**Background**
A student workshop runs a project on plastic litter. It needs a small indoor robot that students can build, program and repair: a base on mecanum wheels that carries an arm with a gripper. The robot drives up to an empty bottle standing on the floor, picks it up and drops it into a bin.

**Goals**
- Pick up an empty half-litre PET bottle. It measures 165 mm from the floor to the underside of its neck ring, 26 mm across the neck and 64 mm across the body.
- Reach a bottle whose centre is 250 mm ahead of the base, even if the base has stopped 15 mm off to one side.
- Lift the bottle over a bin rim 300 mm high, with the bin ahead of the base or beside it.
- Carry a payload of 50 g.
- Drive at 0.5 m/s in any direction.
- Run for 45 minutes on one charge.
- Sense obstacles on all four sides, and see what the gripper is doing.
- Let a student move the arm by hand controls on the robot.

**Constraints**
- Two robots a year.
- The base, without the arm, fits within 340 x 270 mm, so that it passes between chair legs and stands on a shelf.
- At most 3 kg, so that one student can lift it with one hand.
- Dry, flat indoor floors with joints up to 3 mm high.
- One press on a stop within easy reach, clear of the arm, halts every drive. The bottle must not fall when this happens.
- The workshop has plain machines and hand tools, and can order single parts from outside. Students must be able to reach the battery and fuses, and to replace a broken part, without special tools.
- Cost matters: this is a cheap product for its kind, paid for from a teaching budget.

---

**A bottle on the floor, a rim at 300 mm**

The bottle sets the heights. Its body is soft, and gripping it at mid-height would mean bringing the hand down to about 80 mm. The neck is stiff, has a ring that can rest on the fingers, and is 165 mm up. I grip the neck.

A bottle hanging from its neck needs 165 mm of air below the ring, so a 300 mm rim calls for a high shoulder. I put the shoulder axis 320 mm above the floor and make both links 145 mm long. With the main arm upright and the forearm 24.5° up, the bottle's bottom is at about 340 mm. With the main arm on its stop, 5° below level, the pads come down to about 145 mm.

That leaves anything lying flat out of reach. A shoulder at 205 mm would bring the pads within 30 mm of the floor, but the bottle would then rise only to about 225 mm. A 260 mm forearm would give both, but its servo would need about 0.6 N m, all that it is rated for. The task is standing bottles, so I keep the short links.

**Keeping the servos out of the arm**

I allow 140 g for the hand with camera and gripper, 50 g for the forearm and 90 g for the main arm with crank and rods. At full stretch the payload is 0.42 m from the yaw axis, and the moment is 9.81 x (0.05 x 0.42 + 0.14 x 0.34 + 0.14 x 0.12) = 0.8 N m. With a 65 g servo in the elbow and another in the wrist, the shoulder would have to hold about 1.1 N m. The bus servos I can afford are rated at 0.6 and stall at 1.2.

So both arm servos sit in the turret, facing each other on the shoulder axis. One turns the main arm. The other turns a 57 mm crank, and a push rod carries its motion to the forearm's tail. Two levelling rods and a rocker hold the hand at a constant angle and lead its moment back to a post on the turret. The shoulder servo now carries only the weight beyond the elbow at 145 mm: 0.24 x 9.81 x 0.145 = 0.34 N m, or 0.41 with the main arm's own weight. The elbow servo needs about 0.30 N m. No wrist motor is needed.

The links are printed in PETG, the main arm with its layers running lengthwise. Its two rails are each 5 x 17 mm, and a stalled servo stresses them to 1,200 / 482 = 2.5 N/mm². PETG creeps under a screw head, so every pivot screw clamps a brass sleeve instead. At the horns, four brass bushes take the torque: 1.2 / (4 x 0.006) = 50 N each at stall.

**Turning the turret without bending a servo**

The turret could stand directly on the yaw servo's horn, but the 0.8 N m would then tip the servo's small output shaft. Two 6803 bearings, 14 mm apart in a turned aluminium housing, take it at 0.8 / 0.014 = 57 N each. A turned hub links turret, bearings and horn, so the servo supplies only torque. It hangs from the hub first. Only then is its tail shimmed and screwed to the column, so that nothing strains the shaft.

The printed column and foot stand on the deck. The plywood is doubled to 6 mm there, and four M4 bolts on a 98 x 88 mm pattern spread the moment.

**A grip that outlasts the current**

A servo gripper can let go when the stop is pressed. I use an N20 gearmotor with an M4 lead screw. Its 0.7 mm pitch gives a lead angle of about 3.6°, so it locks itself. At 0.008 N m, with 26% of the work becoming thrust, the slider gets 2π x 0.008 x 0.26 / 0.0007 = 19 N. On a 26 mm neck the linkage turns that into about 2.7 N per pad, against a payload weight of 0.5 N.

The fingers move on parallelograms and open to 67 mm, which leaves 20 mm on each side of the neck. Frame, slider and fingers are small, with thin forks loaded in several directions, so I order them sintered in PA12. The ten flat links are laser-cut acetal. They turn on M3 screws, whose lock nuts stay a hair slack. The threads wear the holes sooner than rivets would, but rivets would have to be drilled out before a student could replace a broken link.

**The box underneath**

At two a year no tooling pays. A printed box 300 mm long is slow to make and a folded metal one needs a large brake, so the box is 3 mm plywood, cut by laser, tabbed and glued. Four printed corner blocks carry the deck's screws.

The 60 mm mecanum wheels come as a set. Each sits on the shaft of a 25 mm gearmotor, held by a bracket bent from 2 mm aluminium. On 11.1 V the 12 V motors reach 305 rpm unloaded, and the rim 0.96 m/s. At 0.15 N m each wheel pushes 5 N. There is no suspension, and the gearbox bushes serve as wheel bearings. That saves parts but asks for a flat floor.

The battery lies across the rear to balance the arm. It stands on edge, because motor brackets and controller leave only 44 mm between them. It holds 11.1 x 4 = 44 Wh. A relay feeds all the drives, and the stop button in the far wall, behind the arm's sweep, drops it. The computer stays on. Each wall has an ultrasonic ranger. Camera and fifth ranger share a plate on the wrist, and two keypads on the deck jog the arm.

The flat servo bus runs from servo to servo, with a loop round the column for the turret's half turn. The other arm leads hang in free loops outside the links, held by ties. They are easy to replace, but they can snag, so they still need a sleeve that keeps the loops together.

**Building it and getting back in**

Motors, battery tray and boards go on the floor first, then the walls with their rangers and switches, the corner blocks and the wheels. Foot, column, turret and arm are built up on the loose deck. The leads are plugged in while the deck lies crosswise on the open box, and four deck screws come last. The same four screws give access to battery and fuses.

**Verdicts**

- Base size: met, 305 x 237 mm over screw heads, wheels and stop button.
- Mass: met by estimate, 2.55 kg; to be weighed.
- Picking up the bottle: to be tested, because the hand slants on the upright neck.
- Bottle 250 mm ahead: met, but at the near end of the range. With the neck in the middle of the pads, the arm picks from about 250 to 280 mm ahead.
- 15 mm off to one side: met, 20 mm.
- Rim of 300 mm, ahead or beside: met, about 340 mm, with 90° of yaw each way.
- Payload of 50 g: not shown yet. The 0.41 N m rests on allowed weights, without leads or friction, and is only 9% under the 0.45 at which the controller caps the shoulder servo. Hand and links must be weighed and the cap reset, within the rated 0.6.
- Speed: met by estimate. At rated torque I expect 0.65 m/s ahead and sideways, but only 0.46 m/s on the diagonal, where two wheels do the driving. At 0.5 m/s each of the two still gives 0.12 N m, and together they push with 2.83 x 0.12 / 0.03 = 11 N. Rolling over a flat floor should take about a tenth of the robot's weight, 2.5 N; to be tested.
- Floor joints of 3 mm: the box clears the floor by 5 mm; climbing is to be tested.
- 45 minutes: met by estimate. At work the drives draw 3 A and the electronics 0.7 A, about 41 W in all. With 80% of the charge used, the 4 Ah pack lasts 60 x 0.8 x 44.4 / 41 = 52 minutes; one of 2.2 Ah would save about 0.15 kg but last only 29. To be tested.
- Stop, with the bottle held: partly met. All eight drives lose their current and the screw keeps its grip, but the arm has no brakes and sinks on its gears, the main arm as far as its buffer. Springs must balance main arm and crank, so that the gears hold them without current; their force has to be worked out, and the hold tested with and without a bottle. The button is clear of the arm, 125 mm behind the yaw axis, but low and on one side only; if students can't reach it easily, the near wall needs another.
- Sensing on four sides: one ranger in the middle of each wall. Its beam must be measured, and a second added per wall if a chair leg can pass at the corners.
- View of the gripper, hand controls: met. The pads lie 18° below the axis of the wide-angle camera, and eight keys serve the arm's four drives.
- Repair with hand tools: met for battery, fuses and all that is screwed on, the gripper's links among them. The yaw bearings are bonded, so each robot comes with a spare housing complete with hub, which is screwed in as one. The gripper's slider is caught by an end nut bonded to the lead screw, so a spare gripper motor with screw, slider and end nut comes along too. Missed for the glued walls. Screws must replace the glue: into the corner blocks and, for the side walls' lower edges, into added blocks on the floor. Beside the wheels the side walls narrow to under 4 mm, too little for a screw, so their ends have to be redrawn first.
- Cost: not costed. Parts and outside work must be priced, and the budget asked for, before release.

I accept some limits. The robot cannot pick up litter that lies flat. A full bottle would ask about 1.1 N m of the shoulder, close to stall. The arm could drop it, so the controller caps the shoulder servo at 0.45 N m and the elbow servo at 0.35, just above the 0.41 and 0.30 that 50 g asks. The hand always points 11° down, so the rubber pads must take up that slant on an upright neck; I want to test this early, and to cut the tops of pads and fingers level under the ring if it rocks on them. The box is not sealed, so the robot stays indoors.

**Not in class while the arm sinks**

The model that follows has no springs, screwed walls or sleeve round the leads yet. These and the missing costing hold up its release.

design.py (build123d, millimetres) builds the pieces and their assembly, and ends with product, the parts list, where each made piece names the folder of its shop programs. Its other words: bodies: what moves as one, the first standing still; joins: how the copies of a body hold; joints: a tree, each at 0 in the pose drawn; flexible: thin and springy; stops: copies that meet at the end of a range; loops: pins that close a linkage; couples: gears, screws, belts and cables; rolls: how it runs on the floor; cables: drawn only; order: each copy with the way it comes from, and how far; show: about six seconds of the product at work; along: threaded on before the wire is fixed; prop: only held or worked on; yearly: how many are made in a year; spec: the ratings, loads, sizes and flows of such a product; drives: what moves each axis; tools: tool points with their payload. Part 1 of 3:

FILE: design.py
"""Litter-collecting robot: a plywood box on four mecanum wheels, with a printed linkage arm and a lead-screw gripper."""

import math
from collections import defaultdict

from build123d import *


UP = (Align.CENTER, Align.CENTER, Align.MIN)
DOWN = (Align.CENTER, Align.CENTER, Align.MAX)

# ---- Fasteners
CLEAR = {1.6: 1.8, 2.5: 2.9, 3: 3.4, 4: 4.5}  # clearance holes, ISO 273
CAP_HEAD = {1.6: (3, 1.6, 1.5), 2: (3.8, 2, 1.5), 2.5: (4.5, 2.5, 2), 3: (5.5, 3, 2.5), 4: (7, 4, 3)}  # ISO 4762: across, high, key
BUTTON_HEAD = {2.5: (4.7, 1.4, 1.5), 3: (5.7, 1.65, 2), 4: (7.6, 2.2, 2.5)}  # ISO 7380: across, high, key
SUNK_HEAD = {2.5: (5.6, 1.5), 3: (6.72, 2)}  # ISO 10642: across, key
NUT = {2: (4, 1.6, 2.2), 3: (5.5, 2.4, 4), 4: (7, 3.2, 5)}  # ISO 10511: across flats, hexagon, whole height
FLANGE_D, FLANGE_T = 9.4, 0.8  # on M4 flange screws (ISO 7380-2) and flange nuts
LARGE_WASHER_T, THIN_NUT_H = 1, 2
INSERT_L, INSERT_HOLE, SMALL_INSERT_HOLE = 5, 4, 3.5  # brass heat-set inserts M3 and M2.5
DOWEL_D, DOWEL_L, DOWEL_HOLE = 2, 8, 2.05  # ISO 2338
STANDOFF_L = 10

# ---- Box
PLY = 3
BOX_L, BOX_W, BOX_Z, DECK_Z = 300, 200, 5, 85
FLOOR_Z = BOX_Z + PLY
TAB_PLAY = 0.1
CORNER_TAB = 18  # the walls rise this far from each corner and locate the deck
FINGER, FINGER_Z = 26, 45  # the end walls' finger in the side walls
FLOOR_TAB, FLOOR_TABS = 25, (-50, 0, 50)
WHEEL_OPENING = 70
VENT_FROM, VENT_TO, VENT_TOP, VENT_H, VENT_PITCH, VENT_SLANT = 21, 69, 59.5, 4, 7, 23
DECK_HOLE = 4.4
GRID_X, GRID_PITCH, GRID_ROWS = -127, 36.5, (-82.5, -27.5, 27.5, 82.5)
OPENING_D, OPENINGS_X, OPENING_HOLES_Y = 33, (-69.5, -2), 15
CORNER_X, CORNER_Y = 139.5, 91.5
BLOCK_WHEEL_GAP, BLOCK_SCREW_X = 3, 142  # the corner blocks stand on the floor and carry the deck
BULKHEAD_X, BULKHEAD_W, BULKHEAD_TABS = 80, 150, (-45, 45)
DOUBLER_L, DOUBLER_W = 120, 120

# ---- Rangers, switches, battery and boards
TRANSDUCER_D, TRANSDUCER_H, MOUTH_D, MOUTH_DEPTH = 16, 12, 12.4, 1.5
RANGER_PITCH, RANGER_Z, RANGER_SCREWS, RANGER_SCREW_Z, RANGER_SPACER = 31, 26, 16, 47, 8
PCB = 1.6
SWITCH_X, INLET_X, SWITCH_Z, SWITCH_CUT = 40, 62, 70, (19.2, 13)  # main switch and charging socket in the far wall
INLET_D, INLET_PITCH, INLET_FLANGE, INLET_FACE, INLET_TAIL = 10, 0.75, 13, 3, 12  # M8 panel socket, IEC 61076-2-104
STOP_X, STOP_Z, STOP_HOLE, STOP_DEPTH, STOP_TABS = -40, 56, 16.2, 19.5, 3  # stop button in the far wall, between the wheels and behind the arm's sweep
STOP_BODY_D, STOP_LEAD_D, BOOT_T, BOOT_STEPS = 14.5, 4, 1, (10.5, 21, 28, 34)  # its boot: from the wall's face to where it starts, narrows, meets the lead and ends
BATTERY, BATTERY_X = (27, 138, 42), -67  # on edge, between motor brackets and controller
TRAY_FLOOR, TRAY_WALL, TRAY_RIM, TRAY_PLAY, TRAY_BOLTS = 3.6, 2, 12, 0.3, 153
STRAP_W, STRAP_T = 20, 1.2
BOARD_Z = FLOOR_Z + STANDOFF_L
CONTROLLER, CONTROLLER_AT, CONTROLLER_HOLES = (116, 84), (15, -31), (108, 76)
PLUGS = {"battery": (-52.5, 22.4), "charger": (-53.5, 7.5), "switch": (-18.3, 27), "stop": (-6.75, 8.5), "servos": (-53.5, -7.5), "computer": (8, 36), "USB": (38, 41),
         "gripper": (41, -36), "rear right": (-39, -36), "rear left": (-18, -36), "front left": (3, -36), "front right": (24, -36),
         "keypad 1": (-15, 36.5), "keypad 2": (-4, 36.5), "rear": (-42, 36.5), "far": (-28, 36.5), "front": (19.5, 36.5),
         "near": (19.5, -4), "wrist": (20.5, 6), "rangers": (8, 12.5)}  # sockets on the controller
COMPUTER, COMPUTER_AT = (85, 56), (0, 44)
COMPUTER_HOLES = [(x, y) for x in (-39, 19) for y in (-24.5, 24.5)]  # Raspberry Pi pattern, 58 x 49
KEYPAD, KEYPAD_HOLES, KEYPAD_HOLE_X, KEYPAD_HOLE_D = (51, 24), 16, -1, 4.1
KEYS_X, KEY_SPREAD = -12, 7.3  # four keys in a diamond
KEYPADS = (((-111.5, -14), 45), ((-85, -33.5), 60))  # place and turn on the deck
SOCKET, SOCKET_PEGS_X = (15, 13, 14), 18  # RJ25 socket
TAPE_T = 2

# ---- Wheels
WHEEL_R, WHEEL_X, WHEEL_Y, WHEEL_PHASE = 30, 108.5, 97, 230
ROLLERS, ROLLER_PCR, ROLLER_L, ROLLER_END_R, ROLLER_BORE = 8, 23.5, 29, 4.5, 3.2
ROLLER_R = WHEEL_R - ROLLER_PCR
AXLE_D, AXLE_L = 3, 29.4  # between a roller's two flaps
PLATE_T, PLATE_BEND_R, FLAP_ANGLE, FLAP_W, SLIT_W, SLIT_FROM = 1.5, 1.5, 45, 6, 1.5, 4
HUB_D, HUB_L, HUB_FLANGE, HUB_WAIST, HUB_PILOT, HUB_NOSE, HUB_PCR = 29, 29, 6, 16, 14, 3, 11.5
HUB_RECESS_D, HUB_RECESS, HUB_EDGE = 8.5, 4, 0.3
HUB_HEX, HUB_HEX_DEPTH = 10.1, 13
COUPLING_AF, COUPLING_L, COUPLING_BORE, COUPLING_THREAD, COUPLING_EDGE, SET_SCREW_AT = 10, 24.5, 9, 12, 0.5, 3.5
FLAP_CORNER = AXLE_L / math.sqrt(2) - HUB_L / 2  # from a roller's middle plane to where its flap leaves the plate
FLAP_HOLE = (HUB_L - AXLE_L / math.sqrt(2)) / math.sqrt(2)  # and on along the flap to the roller's bolt

# ---- Wheel motors
MOTOR_D, MOTOR_GEARS, MOTOR_CAN, MOTOR_ENCODER, MOTOR_Y = 25, 21, 31, 10, 65
MOTOR_BOSS, MOTOR_SCREWS, SHAFT_D, SHAFT_L, SHAFT_FLAT = 7, 17, 4, 12, 1.5
BRACKET_T, BRACKET_W, BRACKET_H, BRACKET_FOOT, BRACKET_R = 2, 42, 36, 28, 6
BRACKET_BOLTS = [(x, y) for x in (-16.5, 16.5) for y in (-10, -22)]

# ---- Foot and column, about the yaw axis
COLUMN_X = 85
FOOT_T, FOOT_REAR, FOOT_FRONT, FOOT_W, FOOT_REAR_R, FOOT_FRONT_R = 3, 78, 59.5, 146, 20, 4
FOOT_BOLTS, FOOT_H, FOOT_CORE_R, FOOT_BLEND = (98, 88), 40, 29, 2.5
FOOT_RIBS = {0: 56, 90: 60, 180: 75, 270: 60}  # direction and reach at the plate
COLUMN_Z = DECK_Z + FOOT_H
CORE_R, RIB_W, RIB_REACH, RIB_EDGE, RIB_BLEND = 25.5, 20, 36, 1.5, 3
BORE_R, BORE_FLAT, SPIGOT_H, SPIGOT_PLAY = 21.5, 19.5, 17, 0.25
COLUMN_SCREW_Z, COLUMN_SCREW_R = 9.5, 33
REAR_RIB_TOP, SIDE_RIB_TOP, FRONT_RIB_TOP = 38, 87, 99  # where each rib starts to run out
HEAD_Z, HEAD_REAR, HEAD_R, HEAD_W, COLUMN_H = 100, 26.5, 22, 32, 151
YAW_SERVO_Z, YAW_SERVO_DROP, YAW_SEAT_Z = 135, 3.3, 148  # above the column's foot: the servo's face, how much lower it slides in, and the housing's seat
POCKET_PLAY, EAR_HOLE = 0.4, 3.8  # room for the servo to centre itself on the yaw hub
SHIM_T, SHIM_X = 0.5, (-28, -17)  # between the servo's tail and the pocket's roof
CHANNEL_DEPTH, CHANNEL_WALL, CHANNEL_MOUTH_Z = 6, 1.7, -22  # the leads' ways from the servo's sockets, and where the leads come out

# ---- Yaw bearing: two 6803 in a turned housing carry the turret, and the servo only turns it, by its horn's four screws
BEARING_D, BEARING_BORE, BEARING_W, BEARING_SEAT, BEARING_LAND, BEARING_LAND_D, SEAT_LEAD_IN = 26, 17, 5, 25.98, 9, 24, 0.3  # seats N7
HOUSING_D, HOUSING_FLANGE_D, HOUSING_FLANGE_T, HOUSING_PCR, HOUSING_PLAY = 29, 41, 2, 18, 0.15
YAW_STEM_D, YAW_SHOULDER_D, YAW_SHOULDER_H, YAW_FLANGE_T, YAW_PCR, YAW_EDGE = 16.98, 19.5, 0.9, 7.5, 11.5, 0.5
YAW_RECESS_D, YAW_RECESS, YAW_END_PLAY = 5.1, 1.5, 0.1  # the hub centres the horn by its pilot; the circlip clears the lower bearing
YAW_SCREW_L, YAW_WELL_D, YAW_DOWEL_IN = 30, 17.5, 5  # the horn's screws run through the hub, with their heads in a well
CLIP_GROOVE, CLIP_SLOT, CLIP_EDGE, CLIP_T, CLIP_LUG, CLIP_BACK, CLIP_GAP = 16.2, 1.1, 1.5, 1, 3.8, 2.3, 3.3  # DIN 471, 17 x 1
BELL_D, BELL_GAP, BELL_ROOF, BELL_PLAY, BELL_REGISTER = 36, 0.7, 5, 0.15, 4  # the turret's base closes over the housing, and is centred by the hub's flange

# ---- Bus servos
SERVO_HEAD, SERVO_TAIL, SERVO_W, SERVO_H, SERVO_PLAY = 11, 35, 22, 32, 0.25
SERVO_EARS = [(-23, -8), (-23, 8)]
SERVO_INSERTS = [(0, 0), *SERVO_EARS, (-31, 0)]
SERVO_SOCKET, SERVO_LAMP = (-11, -15), (-9, -25)  # one of each in either flank: along the case, and back from its face
RIBBON_T, RIBBON_W = 1.6, 6.4  # the flat leads of the servo bus
HORN_D, HORN_TOP, HORN_T, HORN_PCR, HORN_PILOT_D, HORN_PILOT_H = 17, 3.5, 3, 6, 5, 1
HORN_GRIP, HORN_COUNTERBORE = 2.7, 5  # screws reach so far into the horn's four tapped holes
BUSH_D, BUSH_BORE, BUSH_HOLE, BUSH_EDGE = 4, 2.8, 4.1, 0.2  # brass bushes that these screws clamp to the horn
SERVO_LABEL, SERVO_LABEL_X = (7, 18), -14

# ---- Turret: x along the arm, y across it, heights above the floor
YAW = -50
TURRET_Z, TURRET_T, TURRET_HALF, SHOULDER_Z = 277, 5, 23, 320
CHEEK_Y, CHEEK_T, CHEEK_WEB, CHEEK_TOP, CHEEK_ROUND, CHEEK_CHAMFER, CHEEK_EDGE = 20, 6, 3, 341, 10, 7, 1
WINDOW_W, WINDOW_Z = 19, (304, 331)
LUG_X, LUG_Y, LUG_T = 17.5, 32, 5
FRONT_WALL_T, FRONT_WALL_TOP, CHEEK_SCREW_Z = 11, 301, 294
SHOULDER_STOP, BUFFER_AT, BUFFER_D, BUFFER_H = 110, (18.5, -11), 10, 5  # so far forward the main arm lies on a rubber buffer

# ---- Arm
LINK_L, CRANK_L = 145, 57
ARM_ANGLE, FOREARM_ANGLE, WRIST_ANGLE = 105, -20.5, -11
LEVEL_L, LEVEL_ANGLE, LEVER_L, LEVER_ANGLE = 49, 149, 19, 64
ARM_DEPTH, ARM_HALF, FORK_HALF, FORK_FROM, ARM_HEEL, ARM_EDGE = 17, 13, 8, 114, 10, 0.6
ARM_WINDOWS, ARM_HOLE_AT = ((13, 27), (36, 54), (63, 81), (90, 106)), 31.5
HORN_Y = CHEEK_Y + CHEEK_WEB - HORN_TOP
CRANK_T, CRANK_HUB_R, CRANK_W = 6, 11, 10
PIN_D, PIN_HOLE, PIN_L, PIN_IN = 4, 4.05, 16, 11  # carries the main arm in the crank
FOREARM_R, FOREARM_TOP, FOREARM_HALF, FOREARM_STEP, FOREARM_STEP_X = 8, 11, 7.7, 2, (26, 33)
FOREARM_WINDOWS, FOREARM_WINDOW_W = ((38, 66), (74, 100), (108, 128)), 8
TAIL_RAMP, TAIL_RELIEF = (17, 27, 35), 31  # where the tail starts to step out, is out, and ends on the far side; how far it is cut back for the fork
ROD_T, EYE_R, PUSH_ROD_W, LEVEL_ROD_W = 5, 6.5, 9, 7
SLEEVE_D, SLEEVE_BORE, SLEEVE_L, SLEEVE_EDGE, COLLAR_D, COLLAR_T = 5.9, 4.2, 5.4, 0.3, 9, 0.8  # brass sleeves in the pivots
EYE_D, SEAT_D, FORK_LEAD_IN = 6, 5.85, 0.8  # a sleeve turns in an eye and is pressed into a seat
ROCKER_Y = 14  # near face of post, rocker and wrist lever
ARM_TIE_X, FOREARM_TIE_X, TIE_W, TIE_T, TIE_BUNDLE = 72, 52, 2.5, 1, 3.2  # cable ties through the links' windows
WRIST_TIE, DECK_TIE, WRIST_BUNDLE, DECK_BUNDLE = (1, 9, -25), (11, 7, 125), 6.4, 11  # ties round the leads under the wrist and over the deck
ROD_OFF = COLLAR_T + SLEEVE_L / 2  # from a link's face to the middle of the rod on it

# ---- Wrist: x along the gripper from the wrist pivot
EAR_R, EAR_Y, SHELF_FROM, SHELF_TOP, GUSSET_T = 9.5, 14, 10, -4, 5
FACE_X, FACE_T, FACE_TOP = 33.5, 4.5, 22
LEVER_BLEND = 15  # the lever's front sweeps from its eye down to the shelf
LEVER_FOOT = 15  # so far forward the lever stands beside the shelf, short of the leads
WRIST_BOLT_Y, WRIST_NUT_Y = -11, 16
GRIPPER_SCREWS = [(-7, 11), (7, 11)]
NOTCH_Z, NOTCH_W, NOTCH_DEPTH = 3, 4, 8  # the leads of camera and gripper lie in the sensor plate's far edge
SENSOR_T, SENSOR_HALF, SENSOR_TOP_HALF, SENSOR_Z = 2, 24, 11, (-31, 25, 44)
CAMERA_Z, CAMERA_D, CAMERA_BACK_D, CAMERA_L, CAMERA_SCREWS = 35, 33, 26, 20, 14
SONAR, SONAR_Z, SONAR_PITCH, SONAR_BOSS = (45, 20), -20.5, 26, 6.6  # HC-SR04
SONAR_HOLES, SONAR_HEADER, SONAR_HEADER_Z = [(-20.5, -8), (20.5, 8)], (10, 3, 2.5), -8

# ---- Gripper, in the wrist's coordinates
GRIP_Z, LAYER, LAYER_GAP = 7, 3, 0.2
STACK = 3 * LAYER + 2 * LAYER_GAP
FRAME_X, FRAME_HALF, FRAME_Z, FRAME_BLOCK, FRAME_WALL = FACE_X + SENSOR_T, 11.5, (-3, 15), 5.5, 2.5
N20_X, N20_W, N20_H, N20_GEARS, N20_CAN, N20_SCREWS = 70, 12, 10, 9, 15, 9
N20_ENCODER, N20_SOCKET_Y = 4.5, 8.4  # encoder behind the can, and the mouth of its socket
LEAD_SCREW_L, LEAD_PITCH = 31, 0.7
PIVOT_X, PIVOT_Y, LINK_W = 80, (18, 28), 7.6
GRIP_LINK_L, GRIP_PIN_AT, DRIVE_LINK_L, GRIP_ANGLE = 40, 26, 26, 3
SLIDER_L, SLIDER_PIN_Y, KEEL_W = 8, 8, 4
PIVOT_HOLE = 3.1  # drilled, for the M3 screws on which links and fingers turn
FORK_W, OVERTRAVEL = 9.4, 1.2  # a fork keeps the slider from turning; its slot runs on past the shut pads, so that they take the thrust
TOE_IN = 2  # the pads meet at their tips, and lie flat once the pivots' play is taken up
FINGER_L, FINGER_TIP_W, PAD_L, PAD_T = 42, 6, 40, 3
FINGER_GROOVE, FINGER_GROOVE_X, FINGER_GROOVE_DEPTH = (14, 3), 18, 2
NECK_D, PAD_SQUEEZE, JAW_OPENING, BOTTLE_X, BOTTLE_H = 26, 0.3, 67, 141, 165
BOTTLE_OUTLINE = [(NECK_D / 2, -10.5), (22, -18), (29.5, -33), (32, -50), (31, -62), (30.3, -67), (31.5, -76), (31.5, -106), (32, -143), (29.5, -156)]


def polar(r, angle):
    return r * math.cos(math.radians(angle)), r * math.sin(math.radians(angle))


def side(y):
    """A sketch plane across the arm at y, with x along the link and z up; a negative amount extrudes toward +y."""
    return Plane.XZ.offset(-y)


def slider_x(gap):
    """Where the slider stands when the pads are that far apart at the bottle's neck."""
    across = polar(GRIP_LINK_L, GRIP_ANGLE)[1] + (gap - NECK_D) / 2 + PAD_SQUEEZE
    x, y = polar(GRIP_PIN_AT, math.degrees(math.asin(across / GRIP_LINK_L)))
    return PIVOT_X + x - math.sqrt(DRIVE_LINK_L**2 - (PIVOT_Y[0] + y - SLIDER_PIN_Y) ** 2)


def finger_face(x):
    """From a finger's inner pivot to the face that carries its pad, x along the finger."""
    return KNUCKLE.Y - (NECK_D / 2 - PAD_SQUEEZE + PAD_T) + (KNUCKLE.X + x - BOTTLE_X) * math.tan(math.radians(TOE_IN))


KNUCKLE = Vector(PIVOT_X, PIVOT_Y[0]) + Vector(polar(GRIP_LINK_L, GRIP_ANGLE))  # a finger's inner pivot
SHUT_GAP = 2 * (finger_face(FINGER_L) - finger_face(BOTTLE_X - KNUCKLE.X) - PAD_SQUEEZE)  # when the pads' tips are pressed together
SLIDER_X, SLIDER_SHUT, SLIDER_OPEN = slider_x(NECK_D - 2 * PAD_SQUEEZE), slider_x(SHUT_GAP), slider_x(JAW_OPENING)
END_NUT_X = SLIDER_OPEN + SLIDER_L / 2
BRACKET_PLACES = [Pos(x, s * MOTOR_Y) * Rot(0, 0, 90 - 90 * s) for x in (WHEEL_X, -WHEEL_X) for s in (-1, 1)]
CONTROLLER_POSTS = [(CONTROLLER_AT[0] + i * CONTROLLER_HOLES[0] / 2, CONTROLLER_AT[1] + j * CONTROLLER_HOLES[1] / 2) for i in (-1, 1) for j in (-1, 1)]
COMPUTER_POSTS = [(COMPUTER_AT[0] + x, COMPUTER_AT[1] + y) for x, y in COMPUTER_HOLES]
CORNERS = [Rot(0, 0, 90 - 90 * i) * Pos(0, j * CORNER_Y) for i in (-1, 1) for j in (-1, 1)]
FLOOR_HOLES = {3: [*[tuple((at * Pos(bolt)).position)[:2] for at in BRACKET_PLACES for bolt in BRACKET_BOLTS], *[(BATTERY_X, s * TRAY_BOLTS / 2) for s in (-1, 1)],
                   *[tuple((at * Pos(BLOCK_SCREW_X, 0)).position)[:2] for at in CORNERS]],
               2.5: CONTROLLER_POSTS + COMPUTER_POSTS}


# ======== Plywood box


def wall_sketch(length):
    """A wall with its ranger's holes and the notches for deck and floor; y is the height above the ground."""
    with BuildSketch() as wall:
        with Locations((0, (BOX_Z + DECK_Z) / 2)):
            Rectangle(length, DECK_Z - BOX_Z)
        with Locations((0, DECK_Z)):
            Rectangle(length - 2 * CORNER_TAB, 2 * PLY, mode=Mode.SUBTRACT)
        with Locations(*[(x, BOX_Z) for x in FLOOR_TABS]):
            Rectangle(FLOOR_TAB + 2 * TAB_PLAY, 2 * PLY, mode=Mode.SUBTRACT)
        with Locations((-RANGER_PITCH / 2, RANGER_Z), (RANGER_PITCH / 2, RANGER_Z)):
            Circle(TRANSDUCER_D / 2 + 0.3, mode=Mode.SUBTRACT)
        with Locations((-RANGER_SCREWS / 2, RANGER_SCREW_Z), (RANGER_SCREWS / 2, RANGER_SCREW_Z)):
            Circle(CLEAR[4] / 2, mode=Mode.SUBTRACT)
    return wall.sketch


def side_wall(*vents):
    """With a group of vents toward +x (1), -x (-1) or both."""
    lean = math.tan(math.radians(VENT_SLANT))
    with BuildPart() as wall:
        with BuildSketch():
            add(wall_sketch(BOX_L))
            with Locations((-BOX_L / 2, FINGER_Z), (BOX_L / 2, FINGER_Z)):
                Rectangle(2 * PLY, FINGER + 2 * TAB_PLAY, mode=Mode.SUBTRACT)
            with Locations((-WHEEL_X, WHEEL_R), (WHEEL_X, WHEEL_R)):
                Circle(WHEEL_OPENING / 2, mode=Mode.SUBTRACT)
        extrude(amount=PLY)
        with BuildSketch():  # vents
            for drop in (0, VENT_PITCH, 2 * VENT_PITCH):
                top, end = VENT_TOP - drop, VENT_TO - drop * lean
                corners = [(VENT_FROM, top), (VENT_FROM, top - VENT_H), (end - VENT_H * lean, top - VENT_H), (end, top)]
                for s in vents:
                    Polygon(*[(s * x, y) for x, y in corners][::s], align=None)
        extrude(amount=PLY, mode=Mode.SUBTRACT)
    return wall.part


def make_near_wall():
    return side_wall(1, -1)


def make_far_wall():
    blank = side_wall(-1)
    with BuildPart() as wall:
        add(blank)
        with BuildSketch():  # main switch, charging socket and stop button
            with Locations((-SWITCH_X, SWITCH_Z)):
                Rectangle(*SWITCH_CUT)
            with Locations((-INLET_X, SWITCH_Z)):
                Circle(INLET_D / 2 + 0.1)
            with Locations((-STOP_X, STOP_Z)):
                Circle(STOP_HOLE / 2)
        extrude(amount=PLY, mode=Mode.SUBTRACT)
    return wall.part


def make_end_wall():
    with BuildPart() as wall:
        with BuildSketch():
            add(wall_sketch(BOX_W))
            with Locations((0, FINGER_Z)):
                with GridLocations(BOX_W, FINGER + DECK_Z, 2, 2):
                    Rectangle(2 * PLY, DECK_Z, mode=Mode.SUBTRACT)
        extrude(amount=PLY)
    return wall.part


def make_deck():
    grid = [GRID_X + k * GRID_PITCH for k in range(5)]
    with BuildPart() as deck:
        with BuildSketch():
            Rectangle(BOX_L - 2 * PLY - 2 * TAB_PLAY, BOX_W - 2 * PLY - 2 * TAB_PLAY)
            Rectangle(BOX_L - 2 * CORNER_TAB - 2 * TAB_PLAY, BOX_W)
            Rectangle(BOX_L, BOX_W - 2 * CORNER_TAB - 2 * TAB_PLAY)
        extrude(amount=PLY)
        with Locations(*[(x, y) for x in grid for y in GRID_ROWS], *[(x, s * OPENING_HOLES_Y) for x in grid[2:4] for s in (-1, 1)]):
            Hole(DECK_HOLE / 2)
        with Locations(*[(x, 0) for x in OPENINGS_X]):
            Hole(OPENING_D / 2)
        with GridLocations(2 * CORNER_X, 2 * CORNER_Y, 2, 2):
            Hole(CLEAR[3] / 2)
        with Locations((COLUMN_X, 0)):
            with GridLocations(*FOOT_BOLTS, 2, 2):
                Hole(CLEAR[4] / 2)
    return deck.part


def make_floor():
    with BuildPart() as floor:
        with BuildSketch():
            Rectangle(BOX_L - 2 * PLY, BOX_W - 2 * PLY)
            with Locations(*[(x, 0) for x in FLOOR_TABS]):
                Rectangle(FLOOR_TAB, BOX_W)
            with Locations(*[(0, y) for y in FLOOR_TABS]):
                Rectangle(BOX_L, FLOOR_TAB)
            with GridLocations(2 * WHEEL_X, 2 * WHEEL_Y, 2, 2):
                RectangleRounded(54, 42, 4, mode=Mode.SUBTRACT)
            with Locations(*[(BULKHEAD_X + PLY / 2, y) for y in BULKHEAD_TABS]):
                Rectangle(PLY + 2 * TAB_PLAY, FLOOR_TAB + 2 * TAB_PLAY, mode=Mode.SUBTRACT)
        extrude(amount=PLY)
        for d, spots in FLOOR_HOLES.items():  # all screw heads lie flush in the underside
            with Locations(*[Location((x, y, 0), (180, 0, 0)) for x, y in spots]):
                CounterSinkHole(CLEAR[d] / 2, SUNK_HEAD[d][0] / 2, PLY, 90)
    return floor.part


def make_bulkhead():
    top = DECK_Z - 2 * PLY
    with BuildPart() as bulkhead:
        with BuildSketch():
            with Locations((0, (FLOOR_Z + top) / 2)):
                Rectangle(BULKHEAD_W, top - FLOOR_Z)
                with GridLocations(48, 0, 3, 1):  # ways for the leads
                    RectangleRounded(36, 44, 8, mode=Mode.SUBTRACT)
            with Locations(*[(y, FLOOR_Z) for y in BULKHEAD_TABS]):
                Rectangle(FLOOR_TAB, 2 * PLY)
        extrude(amount=PLY)
    return bulkhead.part


def make_doubler():
    with BuildPart() as doubler:
        with BuildSketch():
            RectangleRounded(DOUBLER_L, DOUBLER_W, 6)
        extrude(amount=PLY)
        with GridLocations(*FOOT_BOLTS, 2, 2):
            Hole(CLEAR[4] / 2)
    return doubler.part


def make_corner_block():
    """A post from floor to deck that curves round the wheel; x is the box's, z the height above the ground."""
    top = DECK_Z - PLY
    with BuildPart() as block:
        with Locations((CORNER_X, 0, FLOOR_Z)):
            Box(BOX_L - 2 * PLY - 2 * CORNER_X, BOX_W - 2 * PLY - 2 * CORNER_Y, top - FLOOR_Z, align=UP)
        chamfer(block.edges().filter_by(Axis.Z).group_by(Axis.X)[-1], 0.5)
        with Locations(Location((WHEEL_X, 0, WHEEL_R), (90, 0, 0))):
            Hole(WHEEL_R + BLOCK_WHEEL_GAP)
        with Locations((CORNER_X, 0, top), Location((BLOCK_SCREW_X, 0, FLOOR_Z), (180, 0, 0))):
            Hole(INSERT_HOLE / 2, INSERT_L + 1.5)
    return block.part


def make_battery_tray():
    wide, long = BATTERY[0] + 2 * TRAY_PLAY, BATTERY[1] + 2 * TRAY_PLAY
    with BuildPart() as tray:
        with BuildSketch():
            RectangleRounded(wide + 2 * TRAY_WALL, long + 2 * TRAY_WALL, TRAY_WALL)
        extrude(amount=TRAY_RIM)
        with BuildSketch():
            SlotCenterToCenter(TRAY_BOLTS, 12, rotation=90)
        extrude(amount=TRAY_FLOOR)
        with Locations((0, 0, TRAY_FLOOR)):
            Box(wide, long, TRAY_RIM, align=UP, mode=Mode.SUBTRACT)
        with GridLocations(wide + STRAP_W - 2 * TRAY_PLAY, 0, 2, 1):  # the strap's way round the floor
            Box(STRAP_W, STRAP_W + 1, TRAY_RIM, align=UP, mode=Mode.SUBTRACT)
        Box(wide, STRAP_W + 1, STRAP_T + 0.2, align=UP, mode=Mode.SUBTRACT)
        with GridLocations(0, TRAY_BOLTS, 1, 2):
            Hole(CLEAR[3] / 2)
    return tray.part


# ======== Wheels and their drives


def plate_sketch(hand):
    """The flat middle of a wheel plate: eight teeth, each ending where its flap starts to bend."""
    inner, outer = ROLLER_PCR - FLAP_W / 2, ROLLER_PCR + FLAP_W / 2
    slit, start = inner - SLIT_W, FLAP_CORNER - PLATE_BEND_R * math.tan(math.radians(FLAP_ANGLE / 2))
    tooth = [(outer, outer - slit * math.sqrt(2)), (outer, start), (inner, start), (inner, SLIT_FROM), (slit, SLIT_FROM)]
    corners = [Vector(r, hand * t).rotate(Axis.Z, hand * k * 360 / ROLLERS) for k in range(ROLLERS) for r, t in tooth]
    with BuildSketch() as plate:
        Polygon(*corners[::hand], align=None)
    return plate.sketch


def wheel_plate(hand):
    """Outer face up, with the heads of its three screws; hand 1 has flaps that point anticlockwise, hand -1 clockwise."""
    setback = PLATE_BEND_R * math.tan(math.radians(FLAP_ANGLE / 2))
    start, reach = FLAP_CORNER - setback, FLAP_HOLE - setback
    fold = Axis((0, start, -PLATE_BEND_R), (-1, 0, 0))
    with BuildPart() as flap:
        with BuildSketch(Plane.XZ.offset(-start)):
            with Locations((ROLLER_PCR, PLATE_T / 2)):
                Rectangle(FLAP_W, PLATE_T)
        revolve(axis=fold, revolution_arc=FLAP_ANGLE)
        with BuildSketch(Plane(Pos(fold.position) * Rot(-FLAP_ANGLE, 0, 0) * Pos(ROLLER_PCR, 0, PLATE_BEND_R))):
            Rectangle(FLAP_W, reach, align=(Align.CENTER, Align.MIN))
            with Locations((0, reach)):
                Circle(FLAP_W / 2)
        extrude(amount=PLATE_T)
        if hand < 0:
            mirror(about=Plane.XZ, mode=Mode.REPLACE)
    screw = make_cap_screw(3, PLATE_T)
    with BuildPart() as plate:
        extrude(plate_sketch(hand), amount=PLATE_T, dir=(0, 0, 1))
        with PolarLocations(0, ROLLERS):
            add(flap.part)
        with Locations((0, 0, PLATE_T)):
            with PolarLocations(HUB_PCR, 3):
                add(screw)
    return plate.part


def roller_place(hand, k):
    return Rot(0, 0, k * 360 / ROLLERS) * Pos(ROLLER_PCR, 0, 0) * Rot(-hand * FLAP_ANGLE, 0, 0)


def make_wheel(hand):
    """A bought mecanum wheel without its rollers: hub, two plates, and the rollers' axles with their bolts and nuts."""
    outer, inner, span = HUB_L / 2 + HUB_NOSE, -HUB_L / 2 - PLATE_T, AXLE_L + 2 * PLATE_T
    plate, bolt, nut = wheel_plate(hand), make_cap_screw(2, span + 2.6), make_lock_nut(2)
    with BuildPart() as axle:
        Cylinder(AXLE_D / 2, AXLE_L)
        with Locations((0, 0, span / 2)):
            add(bolt)
        with Locations(Location((0, 0, -span / 2), (180, 0, 0))):
            add(nut)
    with BuildPart() as wheel:
        Cylinder(HUB_PILOT / 2, outer, align=UP)
        chamfer(wheel.edges().group_by(Axis.Z)[-1], HUB_EDGE)
        Cylinder(HUB_WAIST / 2, HUB_L)
        with Locations((0, 0, (HUB_L - HUB_FLANGE) / 2), (0, 0, (HUB_FLANGE - HUB_L) / 2)):
            Cylinder(HUB_D / 2, HUB_FLANGE)
        with Locations((0, 0, HUB_L / 2), Location((0, 0, -HUB_L / 2), (180, 0, 0))):
            add(plate)
        with Locations(*[roller_place(hand, k) for k in range(ROLLERS)]):
            add(axle.part)
        with Locations((0, 0, outer)):
            CounterBoreHole(CLEAR[4] / 2, HUB_RECESS_D / 2, HUB_RECESS)
        with BuildSketch(Plane.XY.offset(inner)):  # hexagon socket for the coupling
            RegularPolygon(HUB_HEX / 2, 6, major_radius=False)
        extrude(amount=HUB_HEX_DEPTH, mode=Mode.SUBTRACT)
    return wheel.part


def make_left_wheel():
    return make_wheel(1)


def make_right_wheel():
    return make_wheel(-1)


def make_roller():  # rubber on a hard core, with a ball bearing in each end
    with BuildPart() as roller:
        with BuildSketch(Plane.XZ):
            with BuildLine():
                Polyline((ROLLER_END_R, ROLLER_L / 2), (ROLLER_BORE / 2, ROLLER_L / 2), (ROLLER_BORE / 2, -ROLLER_L / 2), (ROLLER_END_R, -ROLLER_L / 2))
                ThreePointArc((ROLLER_END_R, -ROLLER_L / 2), (ROLLER_R, 0), (ROLLER_END_R, ROLLER_L / 2))
            make_face()
        revolve(axis=Axis.Z)
    return roller.part


def make_tube(outside, bore, length, edge=0):
    with BuildPart() as tube:
        Cylinder(outside / 2, length, align=UP)
        if edge:
            chamfer(tube.edges().filter_by(GeomType.CIRCLE), edge)
        Hole(bore / 2)
    return tube.part


def make_coupling():
    with BuildPart() as coupling:
        with BuildSketch():
            RegularPolygon(COUPLING_AF / 2, 6, major_radius=False)
        extrude(amount=COUPLING_L)
        chamfer(coupling.edges().group_by(Axis.Z)[-1], COUPLING_EDGE)
        Cylinder(SHAFT_D / 2 + 0.01, COUPLING_BORE, align=UP, mode=Mode.SUBTRACT)
        with Locations((0, 0, COUPLING_L)):
            Hole(4 / 2, COUPLING_THREAD)
        with Locations(Location((0, 0, SET_SCREW_AT), (-90, 0, 0))):
            Cylinder(3 / 2, COUPLING_AF, align=UP, mode=Mode.SUBTRACT)
    return coupling.part


def make_motor_bracket():
    with BuildPart() as bracket:
        with BuildSketch(Plane.YZ):
            Polygon((-BRACKET_FOOT, 0), (BRACKET_T, 0), (BRACKET_T, BRACKET_H), (0, BRACKET_H), (0, BRACKET_T), (-BRACKET_FOOT, BRACKET_T), align=None)
            fillet(vertices().sort_by_distance((BRACKET_T, 0))[0], 2 * BRACKET_T)
            fillet(vertices().sort_by_distance((0, BRACKET_T))[0], BRACKET_T)
        extrude(amount=BRACKET_W / 2, both=True)
        fillet(bracket.edges().filter_by(Axis.Y).group_by(Axis.Z)[-1] + bracket.edges().filter_by(Axis.Z).group_by(Axis.Y)[0], BRACKET_R)
        with Locations(*BRACKET_BOLTS):
            Hole(CLEAR[3] / 2)
        with BuildSketch(side(0)):  # face of a 25 mm gearmotor
            with Locations((0, WHEEL_R - FLOOR_Z)):
                Circle(MOTOR_BOSS / 2 + 0.15)
                with GridLocations(MOTOR_SCREWS, 0, 2, 1):
                    Circle(CLEAR[3] / 2)
        extrude(amount=-BRACKET_T, mode=Mode.SUBTRACT)
    return bracket.part


# ======== Foot and column


def make_foot():
    with BuildPart() as foot:
        with BuildSketch():
            with Locations(((FOOT_FRONT - FOOT_REAR) / 2, 0)):
                Rectangle(FOOT_FRONT + FOOT_REAR, FOOT_W)
            fillet(vertices().group_by(Axis.X)[0], FOOT_REAR_R)
            fillet(vertices().group_by(Axis.X)[-1], FOOT_FRONT_R)
        extrude(amount=FOOT_T)
        Cone(FOOT_CORE_R, CORE_R, FOOT_H, align=UP)
        for angle, reach in FOOT_RIBS.items():
            with BuildSketch(Plane(Rot(0, 0, angle) * Rot(90, 0, 0))):
                Polygon((0, FOOT_T), (reach, FOOT_T), (RIB_REACH, FOOT_H), (0, FOOT_H), align=None)
            extrude(amount=RIB_W / 2, both=True)
        fillet(foot.faces().filter_by(GeomType.CONE).edges().filter_by(Plane.XY, reverse=True), RIB_BLEND)
        fillet(foot.faces().filter_by(Axis.Z).group_by(Axis.Z)[1][0].inner_wires()[0].edges(), FOOT_BLEND)
        with BuildSketch(Plane.XY.offset(FOOT_H)):  # spigot with a flat
            Circle(BORE_R - SPIGOT_PLAY)
            with Locations(Rot(0, 0, 45) * Pos(BORE_FLAT - SPIGOT_PLAY + BORE_R / 2, 0)):
                Rectangle(BORE_R, 2 * BORE_R, mode=Mode.SUBTRACT)
        extrude(amount=SPIGOT_H)
        chamfer(foot.edges().group_by(Axis.Z)[-1], 1)
        Hole(BORE_R - INSERT_L - 4)
        with PolarLocations(BORE_R, 4):
            with Locations(Location((0, 0, FOOT_H + COLUMN_SCREW_Z), (0, 90, 0))):
                Cylinder(INSERT_HOLE / 2, INSERT_L + 2.5, align=DOWN, mode=Mode.SUBTRACT)
        with GridLocations(*FOOT_BOLTS, 2, 2):
            Hole(CLEAR[4] / 2)
    return foot.part


def column_rib(top, run_r, run_z):
    with BuildPart() as rib:
        with BuildSketch(Plane.XZ):
            Polygon((0, 0), (RIB_REACH, 0), (RIB_REACH, top), (run_r, run_z), (0, run_z), align=None)
        extrude(amount=RIB_W / 2, both=True)
        chamfer([edge for edge in rib.edges().filter_by(Plane.XZ) if edge.center().X > run_r and edge.center().Z > 0], RIB_EDGE)
    return rib.part


def make_column():
    floor, roof = YAW_SERVO_Z - SERVO_H - YAW_SERVO_DROP - SERVO_PLAY, YAW_SERVO_Z + SHIM_T
    ribs = {0: column_rib(FRONT_RIB_TOP, HEAD_R - 4, COLUMN_H - 9), 180: column_rib(REAR_RIB_TOP, CORE_R - 3, REAR_RIB_TOP + 10),
            **dict.fromkeys((90, 270), column_rib(SIDE_RIB_TOP, HEAD_W / 2, SIDE_RIB_TOP + 22))}
    with BuildPart() as head:  # round in front, and drawn in toward the servo's tail
        with BuildSketch(Plane.XY.offset(HEAD_Z - 10)):
            Circle(HEAD_R)
            flank = polar(HEAD_R, 104)
            Polygon(flank, (-HEAD_REAR, HEAD_W / 2), (-HEAD_REAR, -HEAD_W / 2), (flank[0], -flank[1]), align=None)
        extrude(amount=COLUMN_H - HEAD_Z + 10)
        chamfer(head.edges().filter_by(Axis.Y).group_by(Axis.Z)[0], 8)
    with BuildPart() as column:
        with BuildSketch(Plane.XZ):
            Polygon((0, 0), (CORE_R, 0), (CORE_R, HEAD_Z - 4), (HEAD_R - 1, HEAD_Z + 2), (0, HEAD_Z + 2), align=None)
        revolve(axis=Axis.Z)
        for angle, rib in ribs.items():
            add(rib, rotation=(0, 0, angle))
        fillet(column.faces().filter_by(GeomType.CYLINDER).edges().filter_by(Axis.Z), RIB_BLEND)
        add(head.part)
        with Locations((SERVO_HEAD + POCKET_PLAY, 0, floor)):  # the servo slides in low, and its two screws draw it up
            Box(2 * SERVO_TAIL, SERVO_W + 2 * POCKET_PLAY, roof - floor, align=(Align.MAX, Align.CENTER, Align.MIN), mode=Mode.SUBTRACT)
        with Locations((0, 0, roof)):  # groove in which the horn's pilot passes
            Box(SERVO_TAIL, HORN_PILOT_D + 1, HORN_PILOT_H, align=(Align.MAX, Align.CENTER, Align.MIN), mode=Mode.SUBTRACT)
        low, high = CHANNEL_MOUTH_Z - RIBBON_W / 2 - YAW_SERVO_DROP - 0.5, SERVO_SOCKET[1] + RIBBON_W / 2 + 0.8
        with BuildSketch(Plane.XY.offset(YAW_SERVO_Z + low)):  # a channel along each flank for plug and lead
            front, bend, wide, mouth = SERVO_SOCKET[0] + 3, SERVO_SOCKET[0] - 4.5, SERVO_W / 2 + CHANNEL_DEPTH, HEAD_W / 2 - CHANNEL_WALL
            Polygon((front, 0), (front, wide), (bend, wide), (-HEAD_REAR, mouth), (-SERVO_TAIL, mouth), (-SERVO_TAIL, 0), align=None)
            mirror(about=Plane.XZ)
        extrude(amount=high - low, mode=Mode.SUBTRACT)
        with Locations((0, 0, YAW_SEAT_Z)):  # seat of the bearing housing, and the screws' heads
            Cylinder(HOUSING_FLANGE_D / 2 + 0.3, COLUMN_H, align=UP, mode=Mode.SUBTRACT)
            Box(SERVO_TAIL, SERVO_W + 2, COLUMN_H, align=(Align.MAX, Align.CENTER, Align.MIN), mode=Mode.SUBTRACT)
            CounterSinkHole(HOUSING_D / 2 + HOUSING_PLAY, HOUSING_D / 2 + HOUSING_PLAY + 0.4, YAW_SEAT_Z - YAW_SERVO_Z + 1, 90)
            with PolarLocations(HOUSING_PCR, 4, 45):
                Hole(SMALL_INSERT_HOLE / 2, INSERT_L + 2)
            with Locations(*SERVO_EARS):
                Hole(EAR_HOLE / 2, YAW_SEAT_Z - YAW_SERVO_Z)
        with BuildSketch(Plane.XZ):  # bore with a pointed roof
            Polygon((0, 0), (BORE_R, 0), (BORE_R, floor - 4 - BORE_R), (4, floor - 4), (0, floor - 4), align=None)
        revolve(axis=Axis.Z, mode=Mode.SUBTRACT)
        with BuildSketch():
            with Locations(Rot(0, 0, 45) * Pos(BORE_FLAT + 1.5, 0)):
                Rectangle(3, 20)
        extrude(amount=SPIGOT_H + 2)
        with PolarLocations(RIB_REACH, 4):
            with Locations(Location((0, 0, COLUMN_SCREW_Z), (0, 90, 0))):
                Cylinder(6.5 / 2, RIB_REACH - COLUMN_SCREW_R, align=DOWN, mode=Mode.SUBTRACT)
                Cylinder(CLEAR[3] / 2, RIB_REACH - BORE_FLAT, align=DOWN, mode=Mode.SUBTRACT)
    return column.part


HOUSING_L = 2 * BEARING_W + BEARING_LAND
YAW_HUB_Z = COLUMN_Z + YAW_SERVO_Z + HORN_TOP
HOUSING_Z = YAW_HUB_Z + CLIP_EDGE + CLIP_SLOT + YAW_END_PLAY
HOUSING_SPIGOT = COLUMN_Z + YAW_SEAT_Z - HOUSING_Z
YAW_HUB_STEM = HOUSING_Z + HOUSING_L - YAW_HUB_Z
YAW_HUB_H = YAW_HUB_STEM + YAW_SHOULDER_H + YAW_FLANGE_T
YAW_WELL_Z, TURRET_DOWEL_IN = YAW_SCREW_L - HORN_GRIP, DOWEL_L - YAW_DOWEL_IN + 0.4


def make_servo_shim():
    """Cut from the shim stock, 0.1 to 1 thick, that fills the gap when the servo hangs on the hub; it slides in round the two screws."""
    rear, front = SHIM_X
    with BuildPart() as shim:
        with BuildSketch():
            with Locations(((rear + front) / 2, 0)):
                RectangleRounded(front - rear, SERVO_W, 1)
            with Locations(*[(front, y) for _, y in SERVO_EARS]):
                SlotCenterToCenter(2 * (front - SERVO_EARS[0][0]), CLEAR[3], mode=Mode.SUBTRACT)
        extrude(amount=SHIM_T)
    return shim.part


def make_yaw_housing():
    with BuildPart() as housing:
        Cylinder(HOUSING_D / 2, HOUSING_L, align=UP)
        chamfer(housing.edges().filter_by(GeomType.CIRCLE), YAW_EDGE)
        with Locations((0, 0, HOUSING_SPIGOT)):
            Cylinder(HOUSING_FLANGE_D / 2, HOUSING_FLANGE_T, align=UP)
        Hole(BEARING_LAND_D / 2)
        with Locations((0, 0, HOUSING_L), Rot(180, 0, 0)):
            CounterSinkHole(BEARING_SEAT / 2, BEARING_SEAT / 2 + SEAT_LEAD_IN, BEARING_W, 90)
        with PolarLocations(HOUSING_PCR, 4, 45):
            Hole(CLEAR[2.5] / 2)
    return housing.part


def make_yaw_hub():
    with BuildPart() as hub:
        Cylinder(YAW_STEM_D / 2, YAW_HUB_STEM, align=UP)
        chamfer(hub.edges().group_by(Axis.Z)[0], SEAT_LEAD_IN)
        with Locations((0, 0, CLIP_EDGE)):
            Cylinder(YAW_STEM_D, CLIP_SLOT, align=UP, mode=Mode.SUBTRACT)
            Cylinder(CLIP_GROOVE / 2, CLIP_SLOT, align=UP)
        with Locations((0, 0, YAW_HUB_H)):
            Cylinder(YAW_SHOULDER_D / 2, YAW_HUB_H - YAW_HUB_STEM, align=DOWN)
            Cylinder(HOUSING_D / 2, YAW_FLANGE_T, align=DOWN)
            chamfer(hub.edges().group_by(Axis.Z)[-1], YAW_EDGE)
            Hole(YAW_WELL_D / 2, YAW_HUB_H - YAW_WELL_Z)
            with PolarLocations(YAW_PCR, 4, 45):
                Hole(3 / 2, YAW_FLANGE_T)
            with Locations((YAW_PCR, 0)):
                Hole(DOWEL_HOLE / 2, YAW_DOWEL_IN)
        Cylinder(YAW_RECESS_D / 2, YAW_RECESS, align=UP, mode=Mode.SUBTRACT)
        Cone(YAW_RECESS_D / 2 + SEAT_LEAD_IN, YAW_RECESS_D / 2, SEAT_LEAD_IN, align=UP, mode=Mode.SUBTRACT)
        with PolarLocations(HORN_PCR, 4, 45):
            Hole(BUSH_BORE / 2)
    return hub.part


# ======== Turret, with its origin on the shoulder axis

BASE_Z, CHEEK_Z = TURRET_Z - SHOULDER_Z, TURRET_Z + TURRET_T - SHOULDER_Z
BELL_Z = YAW_HUB_Z + YAW_HUB_H + BELL_ROOF - SHOULDER_Z
BUFFER = Rot(0, SHOULDER_STOP - ARM_ANGLE, 0) * Pos(*BUFFER_AT, -ARM_DEPTH / 2 - BUFFER_H)
POST = polar(LEVEL_L, LEVEL_ANGLE)


def make_turret_base():
    with BuildPart() as base:
        with BuildSketch(Plane.XY.offset(BASE_Z)):
            Rectangle(2 * TURRET_HALF, 2 * (CHEEK_Y + CHEEK_T))
            with GridLocations(2 * LUG_X, 0, 2, 1):
                SlotCenterToCenter(2 * LUG_Y, 2 * (TURRET_HALF - LUG_X), rotation=90)
        extrude(amount=TURRET_T)
        with BuildSketch(Plane.XZ):  # front wall between the cheeks
            with Locations((TURRET_HALF, CHEEK_Z)):
                Rectangle(FRONT_WALL_T, FRONT_WALL_TOP - SHOULDER_Z - CHEEK_Z, align=(Align.MAX, Align.MIN))
            fillet(vertices().group_by(Axis.Y)[-1], 4)
        extrude(amount=CHEEK_Y, both=True)
        with Locations((TURRET_HALF, BUFFER_AT[1], CHEEK_Z)):  # seat of the buffer
            Box(FRONT_WALL_T, BUFFER_D + 2, -CHEEK_Z, align=(Align.MAX, Align.CENTER, Align.MIN))
        split(bisect_by=Plane(BUFFER), keep=Keep.BOTTOM)
        with BuildSketch(side(ROCKER_Y)):  # post for the levelling rod
            Polygon((-TURRET_HALF, CHEEK_Z), (-12, CHEEK_Z), (-13, CHEEK_Z + 18), (POST[0] + 5.5, POST[1] + 3), (POST[0] - 6, POST[1] - 2), (-TURRET_HALF - 4, CHEEK_Z + 14), align=None)
            with Locations(POST):
                Circle(EYE_R)
                Circle(SEAT_D / 2, mode=Mode.SUBTRACT)
        extrude(amount=-ROD_T)
        with BuildSketch(side(ROCKER_Y)):  # its buttress
            Polygon((-TURRET_HALF, CHEEK_Z), (-12, CHEEK_Z), (-13, CHEEK_Z + 18), (-TURRET_HALF - 4, CHEEK_Z + 14), align=None)
        extrude(amount=8)
        with Locations((0, 0, CHEEK_Z)):
            with GridLocations(2 * LUG_X, 2 * LUG_Y, 2, 2):
                Hole(CLEAR[3] / 2, TURRET_T)
        with Locations((0, 0, BELL_Z)):  # the bell, whose roof lies on the yaw hub
            Cylinder(BELL_D / 2, BELL_Z - CHEEK_Z, align=DOWN)
            with PolarLocations(YAW_PCR, 4, 45):
                Hole(CLEAR[3] / 2, BELL_ROOF)
        with BuildSketch(Plane.XZ):  # its bore, with a lead-in at the mouth and another at the register
            free, snug, roof = HOUSING_D / 2 + BELL_GAP, HOUSING_D / 2 + BELL_PLAY, BELL_Z - BELL_ROOF
            Polygon((0, BASE_Z), (free + 0.8, BASE_Z), (free, BASE_Z + 0.8), (free, roof - BELL_REGISTER - BELL_GAP), (snug, roof - BELL_REGISTER), (snug, roof), (0, roof), align=None)
        revolve(axis=Axis.Z, mode=Mode.SUBTRACT)
        with Locations((YAW_PCR, 0, BELL_Z - BELL_ROOF)):  # one dowel clocks it
            Cylinder(DOWEL_HOLE / 2, TURRET_DOWEL_IN, align=UP, mode=Mode.SUBTRACT)
        with Locations(*[Location((LUG_X, s * CHEEK_Y, CHEEK_SCREW_Z - SHOULDER_Z), (-90 * s, 0, 0)) for s in (-1, 1)]):
            Cylinder(INSERT_HOLE / 2, INSERT_L + 2, align=DOWN, mode=Mode.SUBTRACT)
    return base.part


def make_far_cheek():
    with BuildPart() as cheek:
        with BuildSketch(side(CHEEK_Y)):
            with Locations((0, CHEEK_Z)):
                Rectangle(2 * TURRET_HALF, CHEEK_TOP - SHOULDER_Z - CHEEK_Z, align=(Align.CENTER, Align.MIN))
            rear, front = vertices().group_by(Axis.Y)[-1].sort_by(Axis.X)
            fillet(front, CHEEK_ROUND)
            chamfer(vertices().sort_by_distance(rear)[0], CHEEK_CHAMFER)
            with Locations((0, sum(WINDOW_Z) / 2 - SHOULDER_Z)):
                Rectangle(WINDOW_W, WINDOW_Z[1] - WINDOW_Z[0], mode=Mode.SUBTRACT)
            with Locations(*[(across, along) for along, across in SERVO_EARS], (LUG_X, CHEEK_SCREW_Z - SHOULDER_Z)):
                Circle(CLEAR[3] / 2, mode=Mode.SUBTRACT)
        extrude(amount=-CHEEK_T)
        chamfer(cheek.faces().sort_by(Axis.Y)[-1].outer_wire().edges().sort_by(Axis.Z)[1:], CHEEK_EDGE)
        with BuildSketch(Plane.XY.offset(CHEEK_Z)):  # lugs
            with Locations((-LUG_X, LUG_Y), (LUG_X, LUG_Y)):
                Rectangle(2 * (TURRET_HALF - LUG_X), LUG_Y - CHEEK_Y, align=(Align.CENTER, Align.MAX))
                Circle(TURRET_HALF - LUG_X)
                Circle(CLEAR[3] / 2, mode=Mode.SUBTRACT)
        extrude(amount=LUG_T)
        with BuildSketch(side(CHEEK_Y + CHEEK_WEB)):  # the servo's pocket
            with Locations((0, (SERVO_HEAD - SERVO_TAIL) / 2)):
                Rectangle(SERVO_W + 2 * SERVO_PLAY, SERVO_HEAD + SERVO_TAIL + 2 * SERVO_PLAY)
            with Locations((LUG_X, CHEEK_SCREW_Z - SHOULDER_Z)):
                Circle(3.1)
        extrude(amount=CHEEK_WEB - CHEEK_T, mode=Mode.SUBTRACT)
    return cheek.part


def make_near_cheek():
    with BuildPart() as cheek:
        add(mirror(make_far_cheek(), about=Plane.XZ, mode=Mode.PRIVATE))
    return cheek.part


# ======== Links: x along the link from its first pivot, y across the arm

CRANK_Y = CRANK_T - HORN_Y  # the crank's and the tail's inner face
ARM_BUSH_L, CRANK_BUSH_L = 20 - HORN_GRIP, 6 - HORN_GRIP
ARM_SCREW_Y, CRANK_SCREW_Y = HORN_Y - ARM_BUSH_L, CRANK_BUSH_L - HORN_Y

def make_main_arm():
    with BuildPart() as arm:
        with BuildSketch(side(-ARM_HALF)):
            with Locations((-ARM_HEEL, 0)):
                Rectangle(LINK_L + ARM_HEEL, ARM_DEPTH, align=(Align.MIN, Align.CENTER))
            chamfer(vertices().group_by(Axis.X)[0], 3)
            with Locations((LINK_L, 0)):
                Circle(ARM_DEPTH / 2)
        extrude(amount=-2 * ARM_HALF)
        chamfer(arm.faces().filter_by(Axis.Y).edges(), ARM_EDGE)
        with BuildSketch(side(ARM_HALF - ARM_EDGE)):  # boss that meets the shoulder servo's horn
            Rectangle(2 * ARM_HEEL, ARM_DEPTH)
            chamfer(vertices(), 3)
        extrude(amount=ARM_HALF - ARM_EDGE - HORN_Y)
        with BuildSketch():
            for start, end in (*ARM_WINDOWS, (FORK_FROM, LINK_L + ARM_DEPTH)):
                with Locations(((start + end) / 2, 0)):
                    RectangleRounded(end - start, 2 * FORK_HALF, 1.5)
            with Locations((LINK_L + ARM_DEPTH / 2, 0)):  # lead-in at the fork's mouth
                Trapezoid(2 * (FORK_HALF + FORK_LEAD_IN), 3 * FORK_LEAD_IN, 70, rotation=90, align=(Align.CENTER, Align.MIN))
        extrude(amount=ARM_DEPTH, both=True, mode=Mode.SUBTRACT)
        with Locations(side(-ARM_HALF)):
            with Locations((ARM_HOLE_AT, 0)):
                Hole(CLEAR[4] / 2)
            with Locations((LINK_L, 0)):
                Hole(SEAT_D / 2)
            Hole(PIN_HOLE / 2, PIN_IN)  # pin, and the horn's screws in their bushes
            with PolarLocations(HORN_PCR, 4, 45):
                CounterBoreHole(BUSH_HOLE / 2, HORN_COUNTERBORE / 2, ARM_HALF + ARM_SCREW_Y)
        with Locations(side(HORN_Y)):  # the horn's pilot
            Cylinder(HORN_PILOT_D / 2 + 0.15, HORN_PILOT_H + 0.3, align=UP, mode=Mode.SUBTRACT)
    return arm.part


def make_crank():
    with BuildPart() as crank:
        with BuildSketch(side(CRANK_Y)):
            Circle(CRANK_HUB_R)
            Polygon((0, -CRANK_W / 2 - 2), (CRANK_L, -CRANK_W / 2), (CRANK_L, CRANK_W / 2), (0, CRANK_W / 2 + 2), align=None)
            with Locations((CRANK_L, 0)):
                Circle(EYE_R)
                Circle(SEAT_D / 2, mode=Mode.SUBTRACT)
            Circle(PIN_D / 2 + 0.1, mode=Mode.SUBTRACT)
        extrude(amount=CRANK_T)
        with Locations(Location((0, CRANK_Y, 0), (-90, 0, 0))):  # the horn's screws in their bushes
            with PolarLocations(HORN_PCR, 4, 45):
                CounterBoreHole(BUSH_HOLE / 2, HORN_COUNTERBORE / 2, CRANK_Y - CRANK_SCREW_Y)
        with Locations(side(-HORN_Y)):
            Hole(HORN_PILOT_D / 2 + 0.15, HORN_PILOT_H + 0.3)
            with Locations((0, 0, -HORN_PILOT_H - 0.3)):
                Cone(PIN_D / 2, HORN_PILOT_D / 2 + 0.15, 0.8, align=DOWN, mode=Mode.SUBTRACT)
    return crank.part


def make_forearm():
    start, out, end = TAIL_RAMP
    near = -FOREARM_HALF - FOREARM_STEP
    with BuildPart() as forearm:
        with BuildSketch(side(-HORN_Y)):
            Polygon((-CRANK_L, -FOREARM_R), (LINK_L, -FOREARM_R), (LINK_L, FOREARM_R), (0, FOREARM_TOP), (-CRANK_L, 2 * EYE_R + 1.5 - FOREARM_R), align=None)
            with Locations((LINK_L, 0)):
                Circle(FOREARM_R)
                Circle(EYE_D / 2, mode=Mode.SUBTRACT)
            with Locations((-CRANK_L, -0.75)):
                Circle(EYE_R + 0.75)
            with Locations((-CRANK_L, 0)):
                Circle(SEAT_D / 2, mode=Mode.SUBTRACT)
            Circle(EYE_D / 2, mode=Mode.SUBTRACT)
        extrude(amount=-HORN_Y - FOREARM_HALF)
        with BuildSketch():  # in plan the tail steps out to the crank's plane
            Polygon((-2 * CRANK_L, -HORN_Y), (-out - 3, -HORN_Y), (-out - 2, CRANK_Y), (-start, -FOREARM_HALF), (2 * LINK_L, -FOREARM_HALF), (2 * LINK_L, FOREARM_HALF),
                    (-start, FOREARM_HALF), (-end, -FOREARM_HALF + 2), (-end, CRANK_Y), (-2 * CRANK_L, CRANK_Y), align=None)
        extrude(amount=2 * FOREARM_TOP, both=True, mode=Mode.INTERSECT)
        with BuildSketch(side(-FOREARM_HALF)):  # room for the main arm's fork at full stretch
            Polygon((0, FOREARM_TOP + 2), (0, -FOREARM_R), (-TAIL_RELIEF, -FOREARM_R), align=None)
        extrude(amount=ARM_HALF + 0.5 - FOREARM_HALF, mode=Mode.SUBTRACT)
        with BuildSketch(side(-FOREARM_HALF)):  # the near flank is thicker between the two forks
            top = FOREARM_TOP - (FOREARM_TOP - FOREARM_R) * FOREARM_STEP_X[0] / LINK_L
            Polygon((FOREARM_STEP_X[0], top), (FOREARM_STEP_X[1], -FOREARM_R), (LINK_L, -FOREARM_R), (LINK_L, FOREARM_R), align=None)
            with Locations((LINK_L, 0)):
                Circle(EAR_R + 1.5, mode=Mode.SUBTRACT)
        extrude(amount=FOREARM_STEP)
        with BuildSketch():
            for a, b in FOREARM_WINDOWS:
                with Locations(((a + b) / 2, (near + FOREARM_HALF) / 2)):
                    RectangleRounded(b - a, FOREARM_WINDOW_W, 2)
        extrude(amount=2 * FOREARM_TOP, both=True, mode=Mode.SUBTRACT)
    return forearm.part


def make_rod(width):
    with BuildPart() as rod:
        with BuildSketch(Plane.XZ):
            Rectangle(LINK_L, width, align=(Align.MIN, Align.CENTER))
            with Locations((0, 0), (LINK_L, 0)):
                Circle(EYE_R)
            fillet(vertices().filter_by(lambda corner: abs(abs(corner.Y) - width / 2) < 0.01), 10)
            with Locations((0, 0), (LINK_L, 0)):
                Circle(EYE_D / 2, mode=Mode.SUBTRACT)
        extrude(amount=ROD_T / 2, both=True)
    return rod.part


def make_push_rod():
    return make_rod(PUSH_ROD_W)


def make_levelling_rod():
    return make_rod(LEVEL_ROD_W)


def make_rocker():
    pins = [POST, polar(LEVER_L, LEVER_ANGLE)]
    with BuildPart() as rocker:
        with BuildSketch(side(ROCKER_Y)):
            Polygon((0, 0), pins[1], pins[0], align=None)
            offset(amount=EYE_R - 2)
            with Locations((0, 0), *pins):
                Circle(EYE_R + 0.5)
            with Locations(*pins):
                Circle(SEAT_D / 2, mode=Mode.SUBTRACT)
            Circle(EYE_D / 2, mode=Mode.SUBTRACT)
        extrude(amount=-ROD_T)
    return rocker.part


def make_sleeve(seat):
    """Pressed through a link up to its collar, with a journal beyond; the pivot's screw and nut clamp the brass alone."""
    with BuildPart() as sleeve:
        with Locations((0, 0, -seat)):
            Cylinder(SLEEVE_D / 2, seat + COLLAR_T + SLEEVE_L, align=UP)
        chamfer(sleeve.edges().filter_by(GeomType.CIRCLE), SLEEVE_EDGE)
        Cylinder(COLLAR_D / 2, COLLAR_T, align=UP)
        Hole(SLEEVE_BORE / 2)
    return sleeve.part


def make_short_sleeve():
    return make_sleeve(ROD_T)


def make_crank_sleeve():
    return make_sleeve(CRANK_T)


def make_long_sleeve():
    return make_sleeve(2 * ARM_HALF)


def make_wrist_sleeve():  # through both ears, from the screw's head to the nut
    return make_tube(SLEEVE_D, SLEEVE_BORE, WRIST_NUT_Y - WRIST_BOLT_Y, SLEEVE_EDGE)


def make_arm_bush():
    return make_tube(BUSH_D, BUSH_BORE, ARM_BUSH_L, BUSH_EDGE)


def make_crank_bush():
    return make_tube(BUSH_D, BUSH_BORE, CRANK_BUSH_L, BUSH_EDGE)


# ======== Wrist and gripper

LEVER = polar(LEVER_L, LEVER_ANGLE - WRIST_ANGLE)
